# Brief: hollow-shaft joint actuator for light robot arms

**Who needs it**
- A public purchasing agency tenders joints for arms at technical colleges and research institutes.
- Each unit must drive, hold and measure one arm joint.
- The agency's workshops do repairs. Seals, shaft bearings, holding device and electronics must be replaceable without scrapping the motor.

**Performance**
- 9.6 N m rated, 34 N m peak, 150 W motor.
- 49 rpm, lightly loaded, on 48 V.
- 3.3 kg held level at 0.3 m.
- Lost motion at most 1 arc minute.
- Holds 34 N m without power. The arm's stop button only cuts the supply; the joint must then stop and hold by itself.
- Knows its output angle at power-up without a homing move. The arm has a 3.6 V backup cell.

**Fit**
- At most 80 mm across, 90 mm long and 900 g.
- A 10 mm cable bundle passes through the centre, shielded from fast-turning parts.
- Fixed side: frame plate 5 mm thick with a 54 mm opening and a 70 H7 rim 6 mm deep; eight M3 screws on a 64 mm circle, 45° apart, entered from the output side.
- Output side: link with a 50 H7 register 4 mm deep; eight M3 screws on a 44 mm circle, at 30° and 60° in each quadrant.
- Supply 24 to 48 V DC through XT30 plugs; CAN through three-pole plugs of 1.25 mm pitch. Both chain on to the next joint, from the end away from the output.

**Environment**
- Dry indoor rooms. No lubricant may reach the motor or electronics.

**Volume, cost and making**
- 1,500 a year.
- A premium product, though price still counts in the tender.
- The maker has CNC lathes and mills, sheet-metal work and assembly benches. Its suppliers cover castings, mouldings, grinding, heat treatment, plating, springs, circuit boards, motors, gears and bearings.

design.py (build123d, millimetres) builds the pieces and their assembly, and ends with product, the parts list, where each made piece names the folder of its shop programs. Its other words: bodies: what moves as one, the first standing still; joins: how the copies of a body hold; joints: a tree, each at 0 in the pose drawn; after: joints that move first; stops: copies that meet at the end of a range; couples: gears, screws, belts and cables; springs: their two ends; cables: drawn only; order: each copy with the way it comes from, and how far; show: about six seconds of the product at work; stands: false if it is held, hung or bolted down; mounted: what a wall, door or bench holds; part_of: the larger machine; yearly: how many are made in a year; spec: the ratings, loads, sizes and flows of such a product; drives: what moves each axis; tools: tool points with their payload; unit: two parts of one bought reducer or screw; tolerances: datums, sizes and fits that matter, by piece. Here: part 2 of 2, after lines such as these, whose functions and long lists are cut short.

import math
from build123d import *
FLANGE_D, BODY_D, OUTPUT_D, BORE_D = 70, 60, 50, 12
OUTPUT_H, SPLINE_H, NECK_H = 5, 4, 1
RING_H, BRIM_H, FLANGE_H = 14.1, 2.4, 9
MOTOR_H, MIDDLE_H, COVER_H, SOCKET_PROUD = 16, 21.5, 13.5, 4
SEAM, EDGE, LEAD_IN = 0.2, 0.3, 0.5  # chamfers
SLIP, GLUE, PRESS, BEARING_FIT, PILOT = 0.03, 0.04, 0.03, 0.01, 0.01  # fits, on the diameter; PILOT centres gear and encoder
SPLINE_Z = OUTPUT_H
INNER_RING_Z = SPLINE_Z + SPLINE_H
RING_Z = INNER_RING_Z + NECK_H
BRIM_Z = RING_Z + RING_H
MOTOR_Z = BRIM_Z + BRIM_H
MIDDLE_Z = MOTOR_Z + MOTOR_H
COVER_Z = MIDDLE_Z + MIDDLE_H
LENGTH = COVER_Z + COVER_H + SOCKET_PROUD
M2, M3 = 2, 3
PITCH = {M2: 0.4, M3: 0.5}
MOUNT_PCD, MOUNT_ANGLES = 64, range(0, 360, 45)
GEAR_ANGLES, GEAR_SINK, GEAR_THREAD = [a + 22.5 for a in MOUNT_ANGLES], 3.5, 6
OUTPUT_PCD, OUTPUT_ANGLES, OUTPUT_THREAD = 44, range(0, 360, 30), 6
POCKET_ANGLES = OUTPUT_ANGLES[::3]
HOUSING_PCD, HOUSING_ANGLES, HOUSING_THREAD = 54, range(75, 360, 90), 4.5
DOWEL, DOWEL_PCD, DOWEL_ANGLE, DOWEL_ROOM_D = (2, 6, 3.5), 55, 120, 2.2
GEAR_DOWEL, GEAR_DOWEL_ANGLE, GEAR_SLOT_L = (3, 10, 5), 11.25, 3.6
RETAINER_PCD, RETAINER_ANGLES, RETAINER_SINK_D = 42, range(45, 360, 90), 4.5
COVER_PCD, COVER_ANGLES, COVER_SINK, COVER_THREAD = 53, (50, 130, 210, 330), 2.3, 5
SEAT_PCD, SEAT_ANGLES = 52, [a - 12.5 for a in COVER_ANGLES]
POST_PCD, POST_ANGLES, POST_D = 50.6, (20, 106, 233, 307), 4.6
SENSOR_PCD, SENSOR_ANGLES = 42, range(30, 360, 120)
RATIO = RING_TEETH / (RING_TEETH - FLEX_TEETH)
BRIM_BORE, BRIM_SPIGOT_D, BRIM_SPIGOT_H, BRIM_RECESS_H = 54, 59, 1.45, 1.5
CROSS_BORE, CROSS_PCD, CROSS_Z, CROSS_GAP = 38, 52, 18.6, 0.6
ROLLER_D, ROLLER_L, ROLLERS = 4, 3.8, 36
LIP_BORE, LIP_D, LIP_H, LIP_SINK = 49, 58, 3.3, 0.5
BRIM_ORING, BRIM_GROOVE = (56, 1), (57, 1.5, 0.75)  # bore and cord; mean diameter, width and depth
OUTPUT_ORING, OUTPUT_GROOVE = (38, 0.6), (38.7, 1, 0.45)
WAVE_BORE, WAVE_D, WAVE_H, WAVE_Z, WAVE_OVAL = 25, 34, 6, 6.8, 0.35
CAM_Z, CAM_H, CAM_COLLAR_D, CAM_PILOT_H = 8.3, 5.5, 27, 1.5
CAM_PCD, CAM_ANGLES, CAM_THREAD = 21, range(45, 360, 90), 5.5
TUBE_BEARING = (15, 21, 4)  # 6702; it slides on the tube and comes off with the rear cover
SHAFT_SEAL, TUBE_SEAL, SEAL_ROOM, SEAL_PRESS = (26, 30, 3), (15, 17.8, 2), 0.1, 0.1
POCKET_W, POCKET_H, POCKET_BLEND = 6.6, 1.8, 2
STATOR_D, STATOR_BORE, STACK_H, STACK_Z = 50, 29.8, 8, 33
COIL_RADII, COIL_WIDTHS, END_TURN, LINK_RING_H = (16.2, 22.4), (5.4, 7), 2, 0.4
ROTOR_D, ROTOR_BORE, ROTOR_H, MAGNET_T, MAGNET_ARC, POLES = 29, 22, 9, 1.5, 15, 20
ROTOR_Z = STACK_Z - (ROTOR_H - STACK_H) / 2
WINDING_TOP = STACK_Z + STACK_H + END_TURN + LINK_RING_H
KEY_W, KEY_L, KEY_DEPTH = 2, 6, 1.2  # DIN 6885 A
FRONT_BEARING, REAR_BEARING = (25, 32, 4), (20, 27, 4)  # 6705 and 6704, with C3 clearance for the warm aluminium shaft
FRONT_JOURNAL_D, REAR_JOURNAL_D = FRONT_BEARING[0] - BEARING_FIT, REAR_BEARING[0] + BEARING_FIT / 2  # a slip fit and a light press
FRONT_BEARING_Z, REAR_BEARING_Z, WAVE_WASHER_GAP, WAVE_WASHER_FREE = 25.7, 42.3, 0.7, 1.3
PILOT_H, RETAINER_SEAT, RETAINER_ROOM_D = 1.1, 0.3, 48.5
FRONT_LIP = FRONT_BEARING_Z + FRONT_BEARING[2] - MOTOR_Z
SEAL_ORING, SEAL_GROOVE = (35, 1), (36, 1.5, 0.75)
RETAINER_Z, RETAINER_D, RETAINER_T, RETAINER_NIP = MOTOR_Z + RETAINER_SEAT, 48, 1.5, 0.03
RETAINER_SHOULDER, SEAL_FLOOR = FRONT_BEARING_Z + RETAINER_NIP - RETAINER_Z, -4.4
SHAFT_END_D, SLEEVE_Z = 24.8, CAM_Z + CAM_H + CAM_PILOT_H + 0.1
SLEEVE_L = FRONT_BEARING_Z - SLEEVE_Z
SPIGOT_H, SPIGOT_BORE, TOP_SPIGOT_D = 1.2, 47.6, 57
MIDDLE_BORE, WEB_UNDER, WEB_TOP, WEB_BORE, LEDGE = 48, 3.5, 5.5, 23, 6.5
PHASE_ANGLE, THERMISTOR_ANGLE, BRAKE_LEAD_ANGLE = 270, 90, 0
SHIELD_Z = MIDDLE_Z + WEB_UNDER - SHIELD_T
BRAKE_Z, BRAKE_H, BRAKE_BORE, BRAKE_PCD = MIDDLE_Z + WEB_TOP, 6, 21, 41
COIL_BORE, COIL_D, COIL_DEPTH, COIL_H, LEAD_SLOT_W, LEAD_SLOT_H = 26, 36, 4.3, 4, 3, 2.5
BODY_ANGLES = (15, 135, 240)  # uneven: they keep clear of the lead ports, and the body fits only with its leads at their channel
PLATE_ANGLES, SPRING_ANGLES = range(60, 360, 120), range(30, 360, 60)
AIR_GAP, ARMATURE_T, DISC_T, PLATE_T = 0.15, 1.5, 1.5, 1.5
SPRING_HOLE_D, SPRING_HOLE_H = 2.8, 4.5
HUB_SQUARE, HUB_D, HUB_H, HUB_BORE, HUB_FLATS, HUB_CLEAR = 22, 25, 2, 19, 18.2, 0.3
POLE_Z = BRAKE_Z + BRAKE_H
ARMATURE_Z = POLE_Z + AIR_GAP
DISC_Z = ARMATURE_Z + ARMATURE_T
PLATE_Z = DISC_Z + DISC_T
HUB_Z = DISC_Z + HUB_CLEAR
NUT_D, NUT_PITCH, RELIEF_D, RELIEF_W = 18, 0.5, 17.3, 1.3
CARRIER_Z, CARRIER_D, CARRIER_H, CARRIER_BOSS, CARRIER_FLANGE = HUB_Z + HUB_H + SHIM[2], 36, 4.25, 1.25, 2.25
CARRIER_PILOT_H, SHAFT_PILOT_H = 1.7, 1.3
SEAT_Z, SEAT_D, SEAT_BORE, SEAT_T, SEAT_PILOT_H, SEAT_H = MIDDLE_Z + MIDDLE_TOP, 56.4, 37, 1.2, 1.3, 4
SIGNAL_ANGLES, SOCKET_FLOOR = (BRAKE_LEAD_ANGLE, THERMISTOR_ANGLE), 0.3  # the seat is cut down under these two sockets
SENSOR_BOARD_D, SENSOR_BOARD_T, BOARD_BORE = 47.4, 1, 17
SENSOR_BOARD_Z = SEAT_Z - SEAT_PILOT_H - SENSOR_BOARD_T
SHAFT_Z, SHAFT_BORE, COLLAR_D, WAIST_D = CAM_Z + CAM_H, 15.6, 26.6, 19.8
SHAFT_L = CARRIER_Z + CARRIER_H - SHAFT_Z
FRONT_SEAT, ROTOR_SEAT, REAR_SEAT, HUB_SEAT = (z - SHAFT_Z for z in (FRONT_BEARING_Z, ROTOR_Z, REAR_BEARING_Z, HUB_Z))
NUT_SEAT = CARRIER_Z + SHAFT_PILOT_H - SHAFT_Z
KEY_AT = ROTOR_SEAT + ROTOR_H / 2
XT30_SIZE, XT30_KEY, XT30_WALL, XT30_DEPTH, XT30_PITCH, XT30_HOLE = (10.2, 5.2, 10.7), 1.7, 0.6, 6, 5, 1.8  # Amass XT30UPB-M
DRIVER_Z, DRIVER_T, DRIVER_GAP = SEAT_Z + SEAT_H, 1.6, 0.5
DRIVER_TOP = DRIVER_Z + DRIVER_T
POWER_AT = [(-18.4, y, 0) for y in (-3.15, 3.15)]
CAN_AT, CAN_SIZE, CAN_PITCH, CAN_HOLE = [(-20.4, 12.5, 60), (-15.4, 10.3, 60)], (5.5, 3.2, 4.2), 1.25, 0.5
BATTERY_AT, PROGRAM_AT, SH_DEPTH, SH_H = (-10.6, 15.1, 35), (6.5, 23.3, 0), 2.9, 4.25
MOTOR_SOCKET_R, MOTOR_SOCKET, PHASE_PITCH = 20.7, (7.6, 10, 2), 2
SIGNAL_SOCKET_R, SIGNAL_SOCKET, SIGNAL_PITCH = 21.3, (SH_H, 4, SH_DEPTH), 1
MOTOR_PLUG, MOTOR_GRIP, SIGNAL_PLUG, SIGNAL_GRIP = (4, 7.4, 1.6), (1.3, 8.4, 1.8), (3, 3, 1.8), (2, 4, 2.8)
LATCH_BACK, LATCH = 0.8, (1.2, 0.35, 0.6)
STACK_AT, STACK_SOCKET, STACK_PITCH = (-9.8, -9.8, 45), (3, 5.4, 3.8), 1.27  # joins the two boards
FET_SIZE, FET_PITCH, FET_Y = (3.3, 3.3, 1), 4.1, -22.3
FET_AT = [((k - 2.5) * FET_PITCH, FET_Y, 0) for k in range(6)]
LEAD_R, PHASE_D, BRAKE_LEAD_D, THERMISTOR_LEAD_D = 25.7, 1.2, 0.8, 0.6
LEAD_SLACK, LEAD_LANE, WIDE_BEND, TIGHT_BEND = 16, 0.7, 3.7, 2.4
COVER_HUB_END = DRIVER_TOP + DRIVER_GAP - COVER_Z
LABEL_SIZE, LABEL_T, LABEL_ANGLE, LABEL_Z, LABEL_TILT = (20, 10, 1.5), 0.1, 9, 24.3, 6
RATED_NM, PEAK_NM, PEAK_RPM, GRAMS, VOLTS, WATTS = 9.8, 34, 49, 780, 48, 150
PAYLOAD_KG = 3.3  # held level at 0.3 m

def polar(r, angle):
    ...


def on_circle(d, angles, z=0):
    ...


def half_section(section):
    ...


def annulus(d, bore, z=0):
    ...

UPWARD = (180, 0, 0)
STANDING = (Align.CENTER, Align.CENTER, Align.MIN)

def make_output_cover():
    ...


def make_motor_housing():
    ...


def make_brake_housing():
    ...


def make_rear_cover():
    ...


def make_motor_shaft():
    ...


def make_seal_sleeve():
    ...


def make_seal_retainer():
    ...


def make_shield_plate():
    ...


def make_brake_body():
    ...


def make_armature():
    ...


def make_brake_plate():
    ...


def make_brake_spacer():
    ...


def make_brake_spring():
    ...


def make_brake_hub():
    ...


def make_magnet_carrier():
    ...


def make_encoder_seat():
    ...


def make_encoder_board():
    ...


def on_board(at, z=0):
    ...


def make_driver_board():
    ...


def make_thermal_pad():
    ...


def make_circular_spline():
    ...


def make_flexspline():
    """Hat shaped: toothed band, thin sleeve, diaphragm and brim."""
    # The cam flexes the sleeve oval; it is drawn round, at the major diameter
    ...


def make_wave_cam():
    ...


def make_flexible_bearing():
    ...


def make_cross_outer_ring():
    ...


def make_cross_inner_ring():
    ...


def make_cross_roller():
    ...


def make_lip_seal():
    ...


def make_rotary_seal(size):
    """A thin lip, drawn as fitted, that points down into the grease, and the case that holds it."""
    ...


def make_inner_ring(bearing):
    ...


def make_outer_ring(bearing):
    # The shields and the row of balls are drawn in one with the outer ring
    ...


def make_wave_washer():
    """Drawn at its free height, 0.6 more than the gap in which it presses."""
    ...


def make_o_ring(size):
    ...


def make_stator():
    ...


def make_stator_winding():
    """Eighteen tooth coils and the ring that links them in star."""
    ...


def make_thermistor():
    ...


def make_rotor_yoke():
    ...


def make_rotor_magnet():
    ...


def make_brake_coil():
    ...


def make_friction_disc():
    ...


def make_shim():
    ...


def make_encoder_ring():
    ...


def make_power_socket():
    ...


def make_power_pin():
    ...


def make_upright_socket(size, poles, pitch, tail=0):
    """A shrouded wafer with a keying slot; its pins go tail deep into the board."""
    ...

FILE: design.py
def plug_section(plug, play=0):
    """Two cut corners key a plug to its socket."""
    with BuildSketch(Plane.YZ) as section:
        Rectangle(plug[1] + play, plug[2] + play)
        chamfer(section.vertices().group_by(Axis.Y)[0], LEAD_IN)
    return section.sketch


def make_side_socket(size, plug):
    """Its mouth is at the origin and looks along +x."""
    with BuildPart() as socket:
        Box(*size, align=(Align.MAX, Align.CENTER, Align.CENTER))
        extrude(plug_section(plug, GLUE), -plug[0], mode=Mode.SUBTRACT)
        with Locations((GLUE - LATCH_BACK, 0)):
            Box(LATCH[0] + 0.2, size[1], LATCH[2] + 0.2, align=(Align.MAX, Align.CENTER, Align.CENTER), mode=Mode.SUBTRACT)
    return socket.part


def make_plug(plug, grip):
    """A barb on each side latches in a window of the socket."""
    half, (ramp, barb, height) = plug[1] / 2, LATCH
    with BuildPart() as housing:
        extrude(plug_section(plug), -plug[0])
        Box(*grip, align=(Align.MIN, Align.CENTER, Align.CENTER))
        with BuildSketch(), Locations((-LATCH_BACK, 0)):
            Polygon((0, -half - barb), (0, half + barb), (-ramp, half), (-ramp, -half), align=None)
        extrude(amount=height / 2, both=True)
    return housing.part


def stack_pins(side, z):
    with BuildSketch(Plane.XY.offset(z)) as pins, GridLocations(STACK_PITCH, STACK_PITCH, 2, 4):
        Rectangle(side, side)
    return pins.sketch


def make_stack_header():
    base = DRIVER_Z - STACK_SOCKET[2] - SENSOR_BOARD_Z - SENSOR_BOARD_T
    with BuildPart() as header:
        Box(*STACK_SOCKET[:2], base, align=STANDING)
        extrude(stack_pins(0.4, base), 3)
    return header.part


def make_stack_socket():
    with BuildPart() as socket:
        Box(*STACK_SOCKET, align=STANDING)
        extrude(stack_pins(0.4, 0), 3.5, mode=Mode.SUBTRACT)
    return socket.part


def make_mosfet():
    with BuildPart() as package:
        Box(*FET_SIZE, align=STANDING)
    return package.part


# ================================================================ bought: fasteners and label
def make_socket_screw(length, d=M2, head=(3.8, 2), key=(1.5, 1.1)):
    tip = 0.6 * PITCH[d]
    with BuildPart() as screw:
        revolve(half_section([(0, -length), (d, -length, tip), (d, 0), (head[0], 0), (*head, SEAM), (0, head[1])]), Axis.Z)
        with BuildSketch(Plane.XY.offset(head[1])):
            RegularPolygon(key[0] / 2, 6, major_radius=False)
        extrude(amount=-key[1], mode=Mode.SUBTRACT)
    return screw.part


def make_pan_screw(length):
    head_d, head_h = 4, 1.6
    with BuildPart() as screw:
        revolve(half_section([(0, -length), (M2, -length, 0.6 * PITCH[M2]), (M2, 0), (head_d, 0), (head_d, head_h), (0, head_h)]), Axis.Z)
        fillet(screw.edges().filter_by(GeomType.CIRCLE).sort_by(Axis.Z)[-1], head_h / 2)
        for plane in (Plane.XZ, Plane.YZ):
            with BuildSketch(plane), Locations((0, head_h)):
                RegularPolygon(1.1, 4)
            extrude(amount=0.25, both=True, mode=Mode.SUBTRACT)
    return screw.part


def make_countersunk_screw(length):
    cone, key = (RETAINER_SINK_D - M2) / 2, (1.3, 0.75)
    with BuildPart() as screw:
        revolve(half_section([(0, -length), (M2, -length, 0.6 * PITCH[M2]), (M2, -cone), (RETAINER_SINK_D, 0), (0, 0)]), Axis.Z)
        with BuildSketch():
            RegularPolygon(key[0] / 2, 6, major_radius=False)
        extrude(amount=-key[1], mode=Mode.SUBTRACT)
    return screw.part


def make_dowel(size):
    d, length, _ = size
    with BuildPart() as dowel:
        Cylinder(d / 2, length, align=STANDING)
        chamfer(dowel.edges().filter_by(GeomType.CIRCLE), d / 10)
    return dowel.part


def make_rotor_key():
    with BuildPart() as key:
        with BuildSketch(Plane.YZ):
            SlotOverall(KEY_L, KEY_W, rotation=90)
        extrude(amount=KEY_W)
    return key.part


def make_label():
    with BuildPart() as label:
        extrude(annulus(FLANGE_D + 2 * LABEL_T, FLANGE_D), LABEL_SIZE[1], both=True)
        with BuildSketch(Plane.XZ):
            RectangleRounded(*LABEL_SIZE, rotation=LABEL_TILT)
        extrude(amount=FLANGE_D, mode=Mode.INTERSECT)
    return label.part


# ================================================================ assembly
def at(z, angle=0, r=0):
    return Location((*polar(r, angle), z), angle)


def from_rear(d, angles, z):
    return [Location(p) for p in on_circle(d, angles, z)]


def from_front(d, angles, z):
    return [Location(p, UPWARD) for p in on_circle(d, angles, z)]


OUTPUT_SCREW_L = 12
TERMINAL_R = COIL_RADII[1] - 1.4
MOTOR_PLUG_Z, SIGNAL_PLUG_Z = DRIVER_Z - MOTOR_SOCKET[2] / 2, DRIVER_Z - SIGNAL_SOCKET[2] / 2

if __name__ == "__main__":
    roller, magnet = make_cross_roller(), make_rotor_magnet()
    brim_o_ring, output_o_ring = make_o_ring(BRIM_ORING), make_o_ring(OUTPUT_ORING)
    spring, spacer, mosfet = make_brake_spring(), make_brake_spacer(), make_mosfet()
    power_socket, power_pin = make_power_socket(), make_power_pin()
    can_socket = make_upright_socket(CAN_SIZE, 3, CAN_PITCH, DRIVER_T + 0.7)
    signal_socket, signal_plug = make_side_socket(SIGNAL_SOCKET, SIGNAL_PLUG), make_plug(SIGNAL_PLUG, SIGNAL_GRIP)
    signal_places = [at(SIGNAL_PLUG_Z, a, SIGNAL_SOCKET_R) for a in SIGNAL_ANGLES]
    output_screw = make_socket_screw(OUTPUT_SCREW_L, M3, head=(6, 1.3), key=(2, 1.5))
    retainer_screw = make_countersunk_screw(5)
    cap = {length: make_socket_screw(length) for length in (5, 10, 14, 18)}
    pan = {length: make_pan_screw(length) for length in (4, 5, 6)}

    assembly = Compound(children=[
        at(MOTOR_Z) * make_motor_housing(),  # Motor housing-1
        at(MIDDLE_Z) * make_brake_housing(),  # Brake housing-1
        at(COVER_Z) * make_rear_cover(),  # Rear cover-1
        at(0) * make_output_cover(),  # Output cover-1
        *[p * output_screw for p in from_front(OUTPUT_PCD, POCKET_ANGLES, POCKET_H)],  # Output screw
        *[at(z + OUTPUT_GROOVE[2] / 2) * output_o_ring for z in (SPLINE_Z, INNER_RING_Z)],  # Output O-ring
        at(SPLINE_Z) * make_circular_spline(),  # Circular spline-1
        at(BRIM_Z) * make_flexspline(),  # Flexspline-1
        at(CAM_Z) * make_wave_cam(),  # Wave generator-1
        at(WAVE_Z) * make_flexible_bearing(),  # Flexible bearing-1
        at(SHAFT_Z + SEAL_ROOM) * make_rotary_seal(TUBE_SEAL),  # Tube seal-1
        *[p * cap[10] for p in from_front(CAM_PCD, CAM_ANGLES, CAM_Z)],  # Cam screw
        at(RING_Z) * make_cross_outer_ring(),  # Output bearing outer ring-1
        at(INNER_RING_Z) * make_cross_inner_ring(),  # Output bearing inner ring-1
        *[at(CROSS_Z, 360 * k / ROLLERS, CROSS_PCD / 2) * Rot(0, 45 * (-1) ** k, 0) * roller for k in range(ROLLERS)],  # Output bearing roller
        at(RING_Z + LIP_SINK) * make_lip_seal(),  # Lip seal-1
        *[at(z) * brim_o_ring for z in (BRIM_Z - BRIM_SPIGOT_H - BRIM_GROOVE[2] / 2, MOTOR_Z + BRIM_GROOVE[2] / 2)],  # Brim O-ring
        *[p * cap[18] for p in from_front(MOUNT_PCD, GEAR_ANGLES, RING_Z + GEAR_SINK)],  # Gear screw
        at(MOTOR_Z + GEAR_DOWEL[2] - GEAR_DOWEL[1], GEAR_DOWEL_ANGLE, MOUNT_PCD / 2) * make_dowel(GEAR_DOWEL),  # Gear dowel-1
        at(RETAINER_Z + SEAL_FLOOR) * make_rotary_seal(SHAFT_SEAL),  # Shaft seal-1
        at(SLEEVE_Z) * make_seal_sleeve(),  # Seal sleeve-1
        at(RETAINER_Z + SEAL_GROOVE[2] / 2) * make_o_ring(SEAL_ORING),  # Seal O-ring-1
        at(RETAINER_Z) * make_seal_retainer(),  # Seal retainer-1
        *[p * retainer_screw for p in from_front(RETAINER_PCD, RETAINER_ANGLES, RETAINER_Z - RETAINER_T)],  # Retainer screw
        at(FRONT_BEARING_Z) * make_outer_ring(FRONT_BEARING),  # Front bearing outer ring-1
        at(FRONT_BEARING_Z) * make_inner_ring(FRONT_BEARING),  # Front bearing inner ring-1
        at(STACK_Z) * make_stator(),  # Stator-1
        at(STACK_Z) * make_stator_winding(),  # Stator winding-1
        at(WINDING_TOP, THERMISTOR_ANGLE, TERMINAL_R) * make_thermistor(),  # Thermistor-1
        at(SHAFT_Z) * make_motor_shaft(),  # Motor shaft-1
        at(SHAFT_Z + KEY_AT, 0, ROTOR_BORE / 2 - KEY_DEPTH) * make_rotor_key(),  # Rotor key-1
        at(ROTOR_Z) * make_rotor_yoke(),  # Rotor-1
        *[at(STACK_Z, 360 * k / POLES) * magnet for k in range(POLES)],  # Rotor magnet
        at(REAR_BEARING_Z) * make_outer_ring(REAR_BEARING),  # Rear bearing outer ring-1
        at(REAR_BEARING_Z) * make_inner_ring(REAR_BEARING),  # Rear bearing inner ring-1
        at(REAR_BEARING_Z + REAR_BEARING[2] + WAVE_WASHER_GAP / 2) * make_wave_washer(),  # Wave washer-1
        at(MIDDLE_Z - DOWEL[2], DOWEL_ANGLE, DOWEL_PCD / 2) * make_dowel(DOWEL),  # Dowel-1
        *[p * cap[10] for p in from_rear(HOUSING_PCD, HOUSING_ANGLES, MIDDLE_Z + LEDGE)],  # Housing screw
        at(SHIELD_Z) * make_shield_plate(),  # Shield plate-1
        at(BRAKE_Z) * make_brake_body(),  # Brake body-1
        *[p * pan[6] for p in from_front(BRAKE_PCD, BODY_ANGLES, SHIELD_Z)],  # Brake body screw
        at(POLE_Z - COIL_DEPTH) * make_brake_coil(),  # Brake coil-1
        *[p * spring for p in from_rear(BRAKE_PCD, SPRING_ANGLES, POLE_Z - SPRING_HOLE_H)],  # Brake spring
        *[p * spacer for p in from_rear(BRAKE_PCD, PLATE_ANGLES, POLE_Z)],  # Brake spacer
        at(ARMATURE_Z) * make_armature(),  # Armature-1
        at(HUB_Z) * make_brake_hub(),  # Brake hub-1
        at(DISC_Z) * make_friction_disc(),  # Friction disc-1
        at(PLATE_Z) * make_brake_plate(),  # Brake plate-1
        *[p * cap[10] for p in from_rear(BRAKE_PCD, PLATE_ANGLES, PLATE_Z + PLATE_T)],  # Brake plate screw
        at(HUB_Z + HUB_H) * make_shim(),  # Encoder shim-1
        at(CARRIER_Z) * make_magnet_carrier(),  # Magnet carrier-1
        at(CARRIER_Z + CARRIER_FLANGE) * make_encoder_ring(),  # Magnet ring-1
        at(SEAT_Z) * make_encoder_seat(),  # Encoder seat-1
        *[p * cap[5] for p in from_rear(SEAT_PCD, SEAT_ANGLES, SEAT_Z + SEAT_T)],  # Seat screw
        at(SENSOR_BOARD_Z) * make_encoder_board(),  # Encoder board-1
        *[p * pan[4] for p in from_front(SENSOR_PCD, SENSOR_ANGLES, SENSOR_BOARD_Z)],  # Encoder board screw
        on_board(STACK_AT, SENSOR_BOARD_Z + SENSOR_BOARD_T) * make_stack_header(),  # Stacking header-1
        on_board(STACK_AT, DRIVER_Z - STACK_SOCKET[2]) * make_stack_socket(),  # Stacking socket-1
        at(DRIVER_Z) * make_driver_board(),  # Driver board-1
        *[p * pan[5] for p in from_rear(POST_PCD, POST_ANGLES, DRIVER_TOP)],  # Driver board screw
        *[on_board(p, DRIVER_TOP) * mosfet for p in FET_AT],  # MOSFET
        Location((0, FET_Y, DRIVER_TOP + FET_SIZE[2])) * make_thermal_pad(),  # Thermal pad-1
        *[on_board(p, DRIVER_TOP) * power_socket for p in POWER_AT],  # Power socket
        *[on_board(p, DRIVER_TOP) * Pos(side * XT30_PITCH / 2, 0) * power_pin for p in POWER_AT for side in (-1, 1)],  # Power contact
        *[on_board(p, DRIVER_TOP) * can_socket for p in CAN_AT],  # CAN socket
        on_board(BATTERY_AT, DRIVER_TOP) * make_upright_socket((4, SH_DEPTH, SH_H), 2, SIGNAL_PITCH),  # Battery socket-1
        on_board(PROGRAM_AT, DRIVER_TOP) * make_upright_socket((5, SH_DEPTH, SH_H), 3, SIGNAL_PITCH),  # Programming socket-1
        at(MOTOR_PLUG_Z, PHASE_ANGLE, MOTOR_SOCKET_R) * make_side_socket(MOTOR_SOCKET, MOTOR_PLUG),  # Phase socket-1
        at(MOTOR_PLUG_Z, PHASE_ANGLE, MOTOR_SOCKET_R) * make_plug(MOTOR_PLUG, MOTOR_GRIP),  # Phase plug-1
        *[p * signal_socket for p in signal_places],  # Lead socket
        *[p * signal_plug for p in signal_places],  # Lead plug
        at(COVER_Z + COVER_HUB_END) * make_outer_ring(TUBE_BEARING),  # Tube bearing outer ring-1
        at(COVER_Z + COVER_HUB_END) * make_inner_ring(TUBE_BEARING),  # Tube bearing inner ring-1
        *[p * cap[14] for p in from_rear(COVER_PCD, COVER_ANGLES, COVER_Z + COVER_H - COVER_SINK)],  # Cover screw
        at(LABEL_Z, LABEL_ANGLE) * make_label(),  # Tamper label-1
    ])


# ================================================================ product
def copies(name, count):
    return [f"{name}-{k + 1}" for k in range(count)]


def made(folder, material, finish, **more):
    return {"folder": folder, "material": material, "finish": finish, **more}


def bought(name, material, finish, grams, **more):
    return {"bought": name, "material": material, "finish": finish, "grams": grams, **more}


def thread(male, d, pitch, start, end, place=(0, 0)):
    return {"male": male, "d": d, "pitch": pitch, "from": [*place[:2], start], "to": [*place[:2], end]}


def held(*faces):
    """Round faces, each as its diameter, a height on it and its band about the size as drawn."""
    return {"general": "ISO 2768-mK", "features": [{"at": [d / 2, 0, z], "size": band} for d, z, band in faces]}


def rear(*names, travel=70):
    return {"put": list(names), "from": [0, 0, 1], "travel": travel}


def front(*names, travel=70):
    return {"put": list(names), "from": [0, 0, -1], "travel": travel}


def sideways(name, angle):
    return {"put": [name], "from": [*polar(1, angle), 0], "travel": 20}


def group(name, *steps):
    return {"group": name, "steps": list(steps)}


def lead(d, colour, angle, side, start, rise, end, bend, way, lane):
    """A lead that leaves start (radius, height) at the angle rise, climbs a channel in the wall and turns in to its plug at end.
    In the channel it makes a loop to one side (way), in the outer or inner lane."""
    def point(r, along, z, *heading):
        turn = angle + math.degrees((side + way * along) / r)
        return ["housing", [*polar(r, turn), z], list(Vector(heading[0], way * heading[1], heading[2]).rotate(Axis.Z, turn))]
    outward, upward = polar(1, rise)
    foot_r = LEAD_R - bend * (1 - upward)
    foot_z = start[1] + (foot_r - start[0]) * upward / outward
    z, r = foot_z + bend * outward, LEAD_R + lane * LEAD_LANE
    far, last = bend + (LEAD_SLACK - (2 * math.pi - 4) * bend) / 2, LEAD_R - end[0]
    through = [point(start[0], 0, start[1], outward, 0, upward), point(foot_r, 0, foot_z, outward, 0, upward), point(LEAD_R, 0, z, 0, 0, 1),
               point(r, bend, z + bend, 0, 1, 0), point(r, far, z + bend, 0, 1, 0), point(r, far + bend, z + 2 * bend, 0, 0, 1),
               point(r, far, z + 3 * bend, 0, -1, 0), point(r, bend, z + 3 * bend, 0, -1, 0), point(LEAD_R, 0, z + 4 * bend, 0, 0, 1),
               point(LEAD_R, 0, end[1] - last, 0, 0, 1), point(end[0], 0, end[1], -1, 0, 0)]
    return {"d": d, "finish": f"{colour} plastic", "through": through}


GEAR = "strain wave gear set, size 14, hat type, 200 and 202 teeth"
CROSS = "sealed crossed roller bearing 38 x 70 x 15.1 for size 14"
MOTOR = "frameless brushless motor 50 x 8, 48 V 150 W, 0.089 N m/A, 18 slots 20 poles"
FRONT_BALLS, REAR_BALLS = "ball bearing 6705-ZZ C3, 25 x 32 x 4", "ball bearing 6704-ZZ C3, 20 x 27 x 4"
XT30 = "Amass XT30UPB-M connector 15 A"
SATIN, BEARING_STEEL, IVORY = "#b9b2a5 anodised aluminium", "bearing steel 100Cr6", "#efe9d8 plastic"
ROLLER_COPIES, MAGNET_COPIES = copies("Output bearing roller", ROLLERS), copies("Rotor magnet", POLES)
ON_TOP = [*copies("MOSFET", 6), *copies("CAN socket", 2), "Battery socket-1", "Programming socket-1"]
PHASE_END, SIGNAL_END = (MOTOR_SOCKET_R + MOTOR_GRIP[0], MOTOR_PLUG_Z), (SIGNAL_SOCKET_R + SIGNAL_GRIP[0], SIGNAL_PLUG_Z)
UNDERNEATH = ["Phase socket-1", *copies("Lead socket", 2), "Stacking socket-1"]

product = {
    "name": "Robot joint actuator CRA-RI50-70-PRO-101-B",
    "yearly": 1500,
    "pieces": {
        "Motor housing": made("motor_housing", "aluminium 7075-T6", SATIN),
        "Brake housing": made("brake_housing", "aluminium 6061-T6", SATIN),
        "Rear cover": made("rear_cover", "aluminium 6061-T6", SATIN),
        "Output cover": made("output_cover", "aluminium 7075-T6", SATIN),
        "Motor shaft": made("motor_shaft", "aluminium 7075-T6", "grey anodised aluminium",
                            threads=[thread(True, NUT_D, NUT_PITCH, SHAFT_L, NUT_SEAT + RELIEF_W)]),
        "Seal sleeve": made("seal_sleeve", "stainless steel 420", "polished steel"),
        "Seal retainer": made("seal_retainer", "aluminium 6061-T6", "aluminium"),
        "Shield plate": made("shield_plate", "steel DC01", "zinc steel"),
        "Brake body": made("brake_body", "mild steel S235", "nickel"),
        "Armature": made("armature", "mild steel S235", "nickel"),
        "Brake plate": made("brake_plate", "mild steel S235", "nickel"),
        "Brake spacer": made("brake_spacer", "stainless steel 303", "stainless steel"),
        "Brake spring": made("brake_spring", "spring steel", "steel"),
        "Brake hub": made("brake_hub", "free-cutting steel 11SMnPb30", "blackened steel"),
        "Magnet carrier": made("magnet_carrier", "aluminium 6061-T6", "aluminium", threads=[thread(False, NUT_D, NUT_PITCH, CARRIER_PILOT_H, CARRIER_H)]),
        "Encoder seat": made("encoder_seat", "aluminium 6061-T6", SATIN),
        "Encoder board": made("encoder_board", "FR4", "green plastic"),
        "Driver board": made("driver_board", "FR4", "black plastic"),
        "Thermal pad": made("thermal_pad", "silicone", "#7fa8c9 plastic"),

        "Circular spline": bought(GEAR, "ductile iron", "steel", 27),
        "Flexspline": bought(GEAR, "alloy steel 42CrMo4", "polished steel", 40),
        "Wave generator": bought(GEAR, "steel C45", "steel", 14),
        "Flexible bearing": bought(GEAR, BEARING_STEEL, "steel", 10),
        "Output bearing outer ring": bought(CROSS, BEARING_STEEL, "#10121c blackened steel", 139),
        "Output bearing inner ring": bought(CROSS, BEARING_STEEL, "steel", 87, threads=[
            thread(False, M3, PITCH[M3], 0, OUTPUT_THREAD, p) for p in on_circle(OUTPUT_PCD, OUTPUT_ANGLES)]),
        "Output bearing roller": bought(CROSS, BEARING_STEEL, "polished steel", 0.37),
        "Lip seal": bought(CROSS, "rubber NBR", "black rubber", 3),
        "Shaft seal": bought("rotary lip seal 26 x 30 x 3, carbon-filled PTFE in a steel case, light lip", "PTFE", "dark grey plastic", 1.3),
        "Tube seal": bought("rotary lip seal 15 x 17.8 x 2, carbon-filled PTFE in a steel case, light lip", "PTFE", "dark grey plastic", 0.4),
        "Front bearing outer ring": bought(FRONT_BALLS, BEARING_STEEL, "steel", 4.5),
        "Front bearing inner ring": bought(FRONT_BALLS, BEARING_STEEL, "steel", 2.5),
        "Rear bearing outer ring": bought(REAR_BALLS, BEARING_STEEL, "steel", 3.8),
        "Rear bearing inner ring": bought(REAR_BALLS, BEARING_STEEL, "steel", 2.1),
        "Tube bearing outer ring": bought("ball bearing 6702-ZZ, 15 x 21 x 4", BEARING_STEEL, "steel", 2.2),
        "Tube bearing inner ring": bought("ball bearing 6702-ZZ, 15 x 21 x 4", BEARING_STEEL, "steel", 1.3),
        "Wave washer": bought("wave washer 24 x 26.6 x 0.3, four waves, 53 N/mm", "spring steel", "steel", 0.2, flexible=True),
        "Stator": bought(MOTOR, "electrical steel", "dark grey steel", 42),
        "Stator winding": bought(MOTOR, "copper", "copper", 32),
        "Rotor": bought(MOTOR, "steel C45", "steel", 10.5),
        "Rotor magnet": bought(MOTOR, "NdFeB", "nickel", 0.32),
        "Thermistor": bought("NTC thermistor 10k with leads", "epoxy", "black plastic", 0.01),
        "Brake coil": bought("self-bonded brake coil 48 ohm, 24 V to pull in, 1.3 W to hold", "copper", "copper", 11),
        "Friction disc": bought("friction disc 35.5 x 1.5, square bore 22", "friction composite", "#5a4632 plastic", 1.5),
        "Magnet ring": bought("two-track nonius magnet ring 21.5 x 33 x 1, 32 and 31 pole pairs", "bonded ferrite", "dark grey plastic", 1.8),
        "Encoder shim": bought("shim ring DIN 988 19 x 26 x 0.2", "steel DC01", "steel", 0.4),
        "MOSFET": bought("MOSFET CSD19537Q3 100 V", "epoxy", "black plastic", 0.03),
        "Power socket": bought(XT30, "PA6", "#f5ad0c plastic", 0.4),
        "Power contact": bought(XT30, "brass C360", "gold", 0.3),
        "CAN socket": bought("wafer connector 1.25 pitch, 3 pins, upright", "PA6", IVORY, 0.1),
        "Battery socket": bought("wafer connector 1.0 pitch, 2 pins, upright", "PA6", IVORY, 0.1),
        "Programming socket": bought("wafer connector 1.0 pitch, 3 pins, upright", "PA6", IVORY, 0.1),
        "Phase socket": bought("Pico-Lock connector pair 2.0 pitch, 3 pins, 6.5 A", "PA6", "black plastic", 0.2),
        "Phase plug": bought("Pico-Lock connector pair 2.0 pitch, 3 pins, 6.5 A", "PA6", "black plastic", 0.2),
        "Lead socket": bought("JST SH connector pair 1.0 pitch, 2 pins, 1 A", "PA6", IVORY, 0.1),
        "Lead plug": bought("JST SH connector pair 1.0 pitch, 2 pins, 1 A", "PA6", "white plastic", 0.05),
        "Stacking header": bought("board-to-board connector pair 1.27 pitch, 2 x 4", "PA6", "black plastic", 0.1),
        "Stacking socket": bought("board-to-board connector pair 1.27 pitch, 2 x 4", "PA6", "black plastic", 0.2),
        "Tamper label": bought("self-adhesive tamper label 20 x 10", "PET", "#d9d6d2 plastic", 0.03),
        "Output O-ring": {"bought": "ORING 38x0.6", "material": "rubber NBR"},
        "Brim O-ring": {"bought": "ORING 56x1", "material": "rubber NBR"},
        "Seal O-ring": {"bought": "ORING 35x1", "material": "rubber NBR"},
        "Output screw": bought("ultra-low head socket screw M3x12", "bolt steel 23MnB4", "steel", 0.9,
                               threads=[thread(True, M3, PITCH[M3], 0, -OUTPUT_SCREW_L)]),
        "Gear screw": {"bought": "ISO4762 M2x18"},  # class 12.9
        "Retainer screw": {"bought": "ISO10642 M2x5"},
        "Cam screw": {"bought": "ISO4762 M2x10"},
        "Housing screw": {"bought": "ISO4762 M2x10"},
        "Cover screw": {"bought": "ISO4762 M2x14"},
        "Brake plate screw": {"bought": "ISO4762 M2x10"},
        "Seat screw": {"bought": "ISO4762 M2x5"},
        "Brake body screw": {"bought": "ISO7045 M2x6"},
        "Driver board screw": {"bought": "ISO7045 M2x5"},
        "Encoder board screw": {"bought": "ISO7045 M2x4"},
        "Dowel": {"bought": "ISO2338 2x6"},
        "Gear dowel": bought("hardened dowel pin ISO 8734 3x10", BEARING_STEEL, "steel", 0.55),
        "Rotor key": bought("parallel key DIN 6885 A 2 x 2 x 6", "steel C45", "steel", 0.2),
    },
    # The rollers orbit at half the output's speed, the flexible bearing's outer race stays with the flexspline,
    # and the friction disc floats along its hub; each is given to the nearest body
    "bodies": {
        "housing": [],
        "output": ["Output cover-1", *copies("Output screw", 4), *copies("Output O-ring", 2), "Circular spline-1",
                   "Output bearing inner ring-1", *ROLLER_COPIES, "Tube bearing inner ring-1"],
        "rotor": ["Motor shaft-1", "Rotor key-1", "Rotor-1", *MAGNET_COPIES, "Wave generator-1", "Flexible bearing-1",
                  "Tube seal-1", "Seal sleeve-1", *copies("Cam screw", 4), "Front bearing inner ring-1", "Rear bearing inner ring-1",
                  "Brake hub-1", "Friction disc-1", "Encoder shim-1", "Magnet carrier-1", "Magnet ring-1"],
        "armature": ["Armature-1"],
    },

    "joins": [
        ["Stator-1", "Motor housing-1", "glue"],
        ["Thermistor-1", "Stator winding-1", "glue"],
        ["Rotor-1", "Motor shaft-1", "glue"],
        ["Brake coil-1", "Brake body-1", "glue"],
        ["Magnet ring-1", "Magnet carrier-1", "glue"],
        ["Tamper label-1", "Output bearing outer ring-1", "glue"],
        ["Tube bearing outer ring-1", "Rear cover-1", "glue"],  # retaining compound
        ["Magnet carrier-1", "Motor shaft-1", "glue"],  # medium thread locker, as on every screw
        ["Shaft seal-1", "Seal retainer-1", "press"],
        ["Tube seal-1", "Motor shaft-1", "press"],
        ["Seal sleeve-1", "Motor shaft-1", "press"],
        ["Rear bearing inner ring-1", "Motor shaft-1", "press"],
        ["Phase plug-1", "Phase socket-1", "snap"],
        *[[f"Lead plug-{k}", f"Lead socket-{k}", "snap"] for k in (1, 2)],
        ["Stacking header-1", "Encoder board-1", "solder"],
        *[[part, "Driver board-1", "solder"] for part in (*ON_TOP, *UNDERNEATH, *copies("Power contact", 4))],
    ],
    "joints": [
        {"name": "output", "type": "hinge", "on": "housing", "moves": "output", "at": [0, 0, CROSS_Z], "axis": [0, 0, 1], "after": {"brake": AIR_GAP}},
        {"name": "rotor", "type": "hinge", "on": "housing", "moves": "rotor", "at": [0, 0, STACK_Z], "axis": [0, 0, 1]},
        {"name": "brake", "type": "slide", "on": "housing", "moves": "armature", "at": [0, 0, ARMATURE_Z], "axis": [0, 0, -1], "range": [0, AIR_GAP]},
    ],
    "stops": [{"joint": "brake", "at": 0, "between": ["Armature-1", "Friction disc-1"]},
              {"joint": "brake", "at": AIR_GAP, "between": ["Armature-1", "Brake body-1"]}],
    # The flexible bearing drives the circular spline through the teeth of the fixed flexspline
    "couples": [{"follows": "rotor", "drive": "output", "ratio": RATIO, "between": ["Flexible bearing-1", "Circular spline-1"], "unit": True}],
    "springs": [{"copy": name, "from": ["housing", [x, y, POLE_Z - SPRING_HOLE_H]], "to": ["armature", [x, y, ARMATURE_Z]]}
                for name, (x, y, _) in zip(copies("Brake spring", 6), on_circle(BRAKE_PCD, SPRING_ANGLES))],
    "drives": [{"joint": "output", "by": ["Stator-1", "Rotor-1"], "rated": RATED_NM, "peak": PEAK_NM, "speed": PEAK_RPM * 6, "brake": True}],
    "tools": [{"on": "Output cover-1", "at": [0, 0, 0], "payload_kg": PAYLOAD_KG}],
    # Rails    24 to 48 V, 5 A: from the robot's supply on power socket J1, through the 10 A fuse F1, with 60 uF of ceramics (20 at 48 V).
    #          J2 branches off ahead of F1, on copper for 15 A, and chains on or takes the outside bulk capacitor.
    #          The supply has a 15 A fuse and takes back the energy of ordinary braking.
    #          D1 holds surges and the ring of plugging in under 90 V; switches, converter and capacitors on this rail bear 100 V.
    #          5 V, 0.6 A: step-down converter U3.  3.3 V, 0.6 A: regulator U4.  3.6 V, 50 uA: outside cell on J5, behind 1 k and a diode.
    # Motor    gate driver U2 and bridge Q1 to Q6 with three shunts; 5.7 A at peak torque in three AWG 22 leads to the phase plug in J7.
    # Brake    fuse F2 of 375 mA and switches Q7 and Q8 in series; Q7 is pulsed to 24 V, 0.5 A to pull in and to 8 V to hold,
    #          with diode D3; two AWG 28 leads to the plug in J8.
    # Sensors  winding thermistor: two AWG 30 leads to the plug in J9. Encoder: SPI, 5 V and cell through the stacking pair J10.
    # Bus      CAN on J3 and J4, programming on J6.
    # Stop     The robot's stop button cuts the supply. If the rail then falls under 20 V, or a driving load lifts it over 54 V,
    #          comparator U6 clears latch U7, which turns off the gate driver and opens Q8 without the controller.
    #          The brake closes and takes the load's energy, and the latch stays off until the controller arms it anew.
    "cables": [
        *[lead(PHASE_D, colour, PHASE_ANGLE, k * PHASE_PITCH, (TERMINAL_R, WINDING_TOP), 38, PHASE_END, WIDE_BEND, way, lane)
          for k, colour, way, lane in ((-1, "yellow", -1, 1), (0, "green", 1, -1), (1, "blue", 1, 1))],
        *[lead(BRAKE_LEAD_D, colour, BRAKE_LEAD_ANGLE, k * SIGNAL_PITCH / 2, (COIL_D / 2 - 0.1, POLE_Z - LEAD_SLOT_H + 1), 0, SIGNAL_END, TIGHT_BEND, 1, k)
          for k, colour in ((-1, "red"), (1, "black"))],
        *[lead(THERMISTOR_LEAD_D, "white", THERMISTOR_ANGLE, k * SIGNAL_PITCH / 2, (TERMINAL_R + 1, WINDING_TOP + 0.5), 38, SIGNAL_END, WIDE_BEND, -1, k)
          for k in (-1, 1)],
    ],
    "order": [
        {"put": ["Motor housing-1"]},
        rear("Stator-1", "Stator winding-1"), rear("Thermistor-1"), rear("Dowel-1"),
        group("rotor", {"put": ["Motor shaft-1"]}, sideways("Rotor key-1", 0), rear("Rotor-1", *MAGNET_COPIES),
              rear("Rear bearing outer ring-1", "Rear bearing inner ring-1"),
              front("Front bearing outer ring-1", "Front bearing inner ring-1"), front("Seal sleeve-1"), front("Tube seal-1")),
        front("@rotor"), front("Seal O-ring-1"),
        group("seal retainer", {"put": ["Seal retainer-1"]}, rear("Shaft seal-1")),
        front("@seal retainer"), front(*copies("Retainer screw", 4)), rear("Wave washer-1"),
        group("brake", {"put": ["Brake body-1"]}, rear("Brake coil-1"), rear(*copies("Brake spacer", 3)), rear(*copies("Brake spring", 6)),
              rear("Armature-1"), rear("Friction disc-1"), rear("Brake plate-1"), rear(*copies("Brake plate screw", 3))),
        group("brake housing", {"put": ["Brake housing-1"]}, rear("@brake"), front("Shield plate-1"), front(*copies("Brake body screw", 3))),
        rear("@brake housing"), rear(*copies("Housing screw", 4)), rear("Brake hub-1"), rear("Encoder shim-1"),
        group("magnet carrier", {"put": ["Magnet carrier-1"]}, rear("Magnet ring-1")),
        rear("@magnet carrier"),
        front("Gear dowel-1"), front("Brim O-ring-2"), front("Flexspline-1"),
        group("output bearing", {"put": ["Output bearing outer ring-1", "Output bearing inner ring-1", *ROLLER_COPIES, "Lip seal-1"]},
              rear("Brim O-ring-1")),
        front("@output bearing"), front(*copies("Gear screw", 8)),
        group("circular spline", {"put": ["Circular spline-1"]}, rear("Output O-ring-2"), front("Output O-ring-1")),
        front("@circular spline"),
        # The wave generator goes in last, at the toothed mouth, and is turned as it enters so that both lobes mesh alike
        front("Wave generator-1", "Flexible bearing-1"), front(*copies("Cam screw", 4)),
        front("Output cover-1", travel=90), front(*copies("Output screw", 4)),
        group("encoder", {"put": ["Encoder board-1"]}, rear("Stacking header-1"), rear("Encoder seat-1"), front(*copies("Encoder board screw", 3))),
        rear("@encoder"), rear(*copies("Seat screw", 4)),
        group("driver", {"put": ["Driver board-1"]}, rear(*ON_TOP), front(*UNDERNEATH),
              rear("Power socket-1", "Power contact-1", "Power contact-2"), rear("Power socket-2", "Power contact-3", "Power contact-4"),
              sideways("Phase plug-1", PHASE_ANGLE), sideways("Lead plug-1", BRAKE_LEAD_ANGLE), sideways("Lead plug-2", THERMISTOR_ANGLE)),
        rear("@driver"), rear(*copies("Driver board screw", 4)),
        rear("Thermal pad-1"),
        group("rear cover", {"put": ["Rear cover-1"]}, front("Tube bearing outer ring-1", "Tube bearing inner ring-1")),
        rear("@rear cover"), rear(*copies("Cover screw", 4)),
        sideways("Tamper label-1", LABEL_ANGLE - 90),
    ],
    "show": [
        {"move": {"brake": AIR_GAP}, "seconds": 0.3},
        {"move": {"output": 225}, "seconds": 2},
        {"move": {"output": -135}, "seconds": 2.4},
        {"move": {"output": 0}, "seconds": 1.2},
        {"move": {"brake": 0}, "seconds": 0.3},
    ],
    # The pilots that centre the gear, the shaft's seats and the two faces for the links are held closer than plain turning
    "tolerances": {
        "Motor housing": held((FLANGE_D, FLANGE_H / 2, "h7"), (BRIM_BORE - PILOT, -PILOT_H / 2, "js6"),
                              (FRONT_BEARING[1], FRONT_LIP / 2, "H6"), (STATOR_D, MOTOR_H - SPIGOT_H, "H6")),
        "Brake housing": held((STATOR_D - PILOT, -SPIGOT_H / 2, "js6"), (REAR_BEARING[1], REAR_BEARING[2] / 2, "H6")),
        "Motor shaft": held((SHAFT_END_D, FRONT_SEAT / 2, "js6"), (REAR_JOURNAL_D, REAR_SEAT + REAR_BEARING[2] / 2, "js6")),
        "Seal sleeve": held((SHAFT_END_D - PRESS, SLEEVE_L / 2, "JS6")),
        "Output cover": held((OUTPUT_D, (POCKET_H + OUTPUT_H) / 2, "h7")),
    },
    "stands": False, "mounted": ["Motor housing-1"], "part_of": "robot arm",
    "spec": {
        "size": [FLANGE_D, FLANGE_D, LENGTH], "grams": GRAMS, "volts": VOLTS, "watts": WATTS,
        "mates": [["Motor housing-1", f"PCD {MOUNT_PCD}"], ["Output cover-1", f"PCD {OUTPUT_PCD}"]],
        "loads": [{"joint": "output", "newton_metres": PEAK_NM}],
    },
}
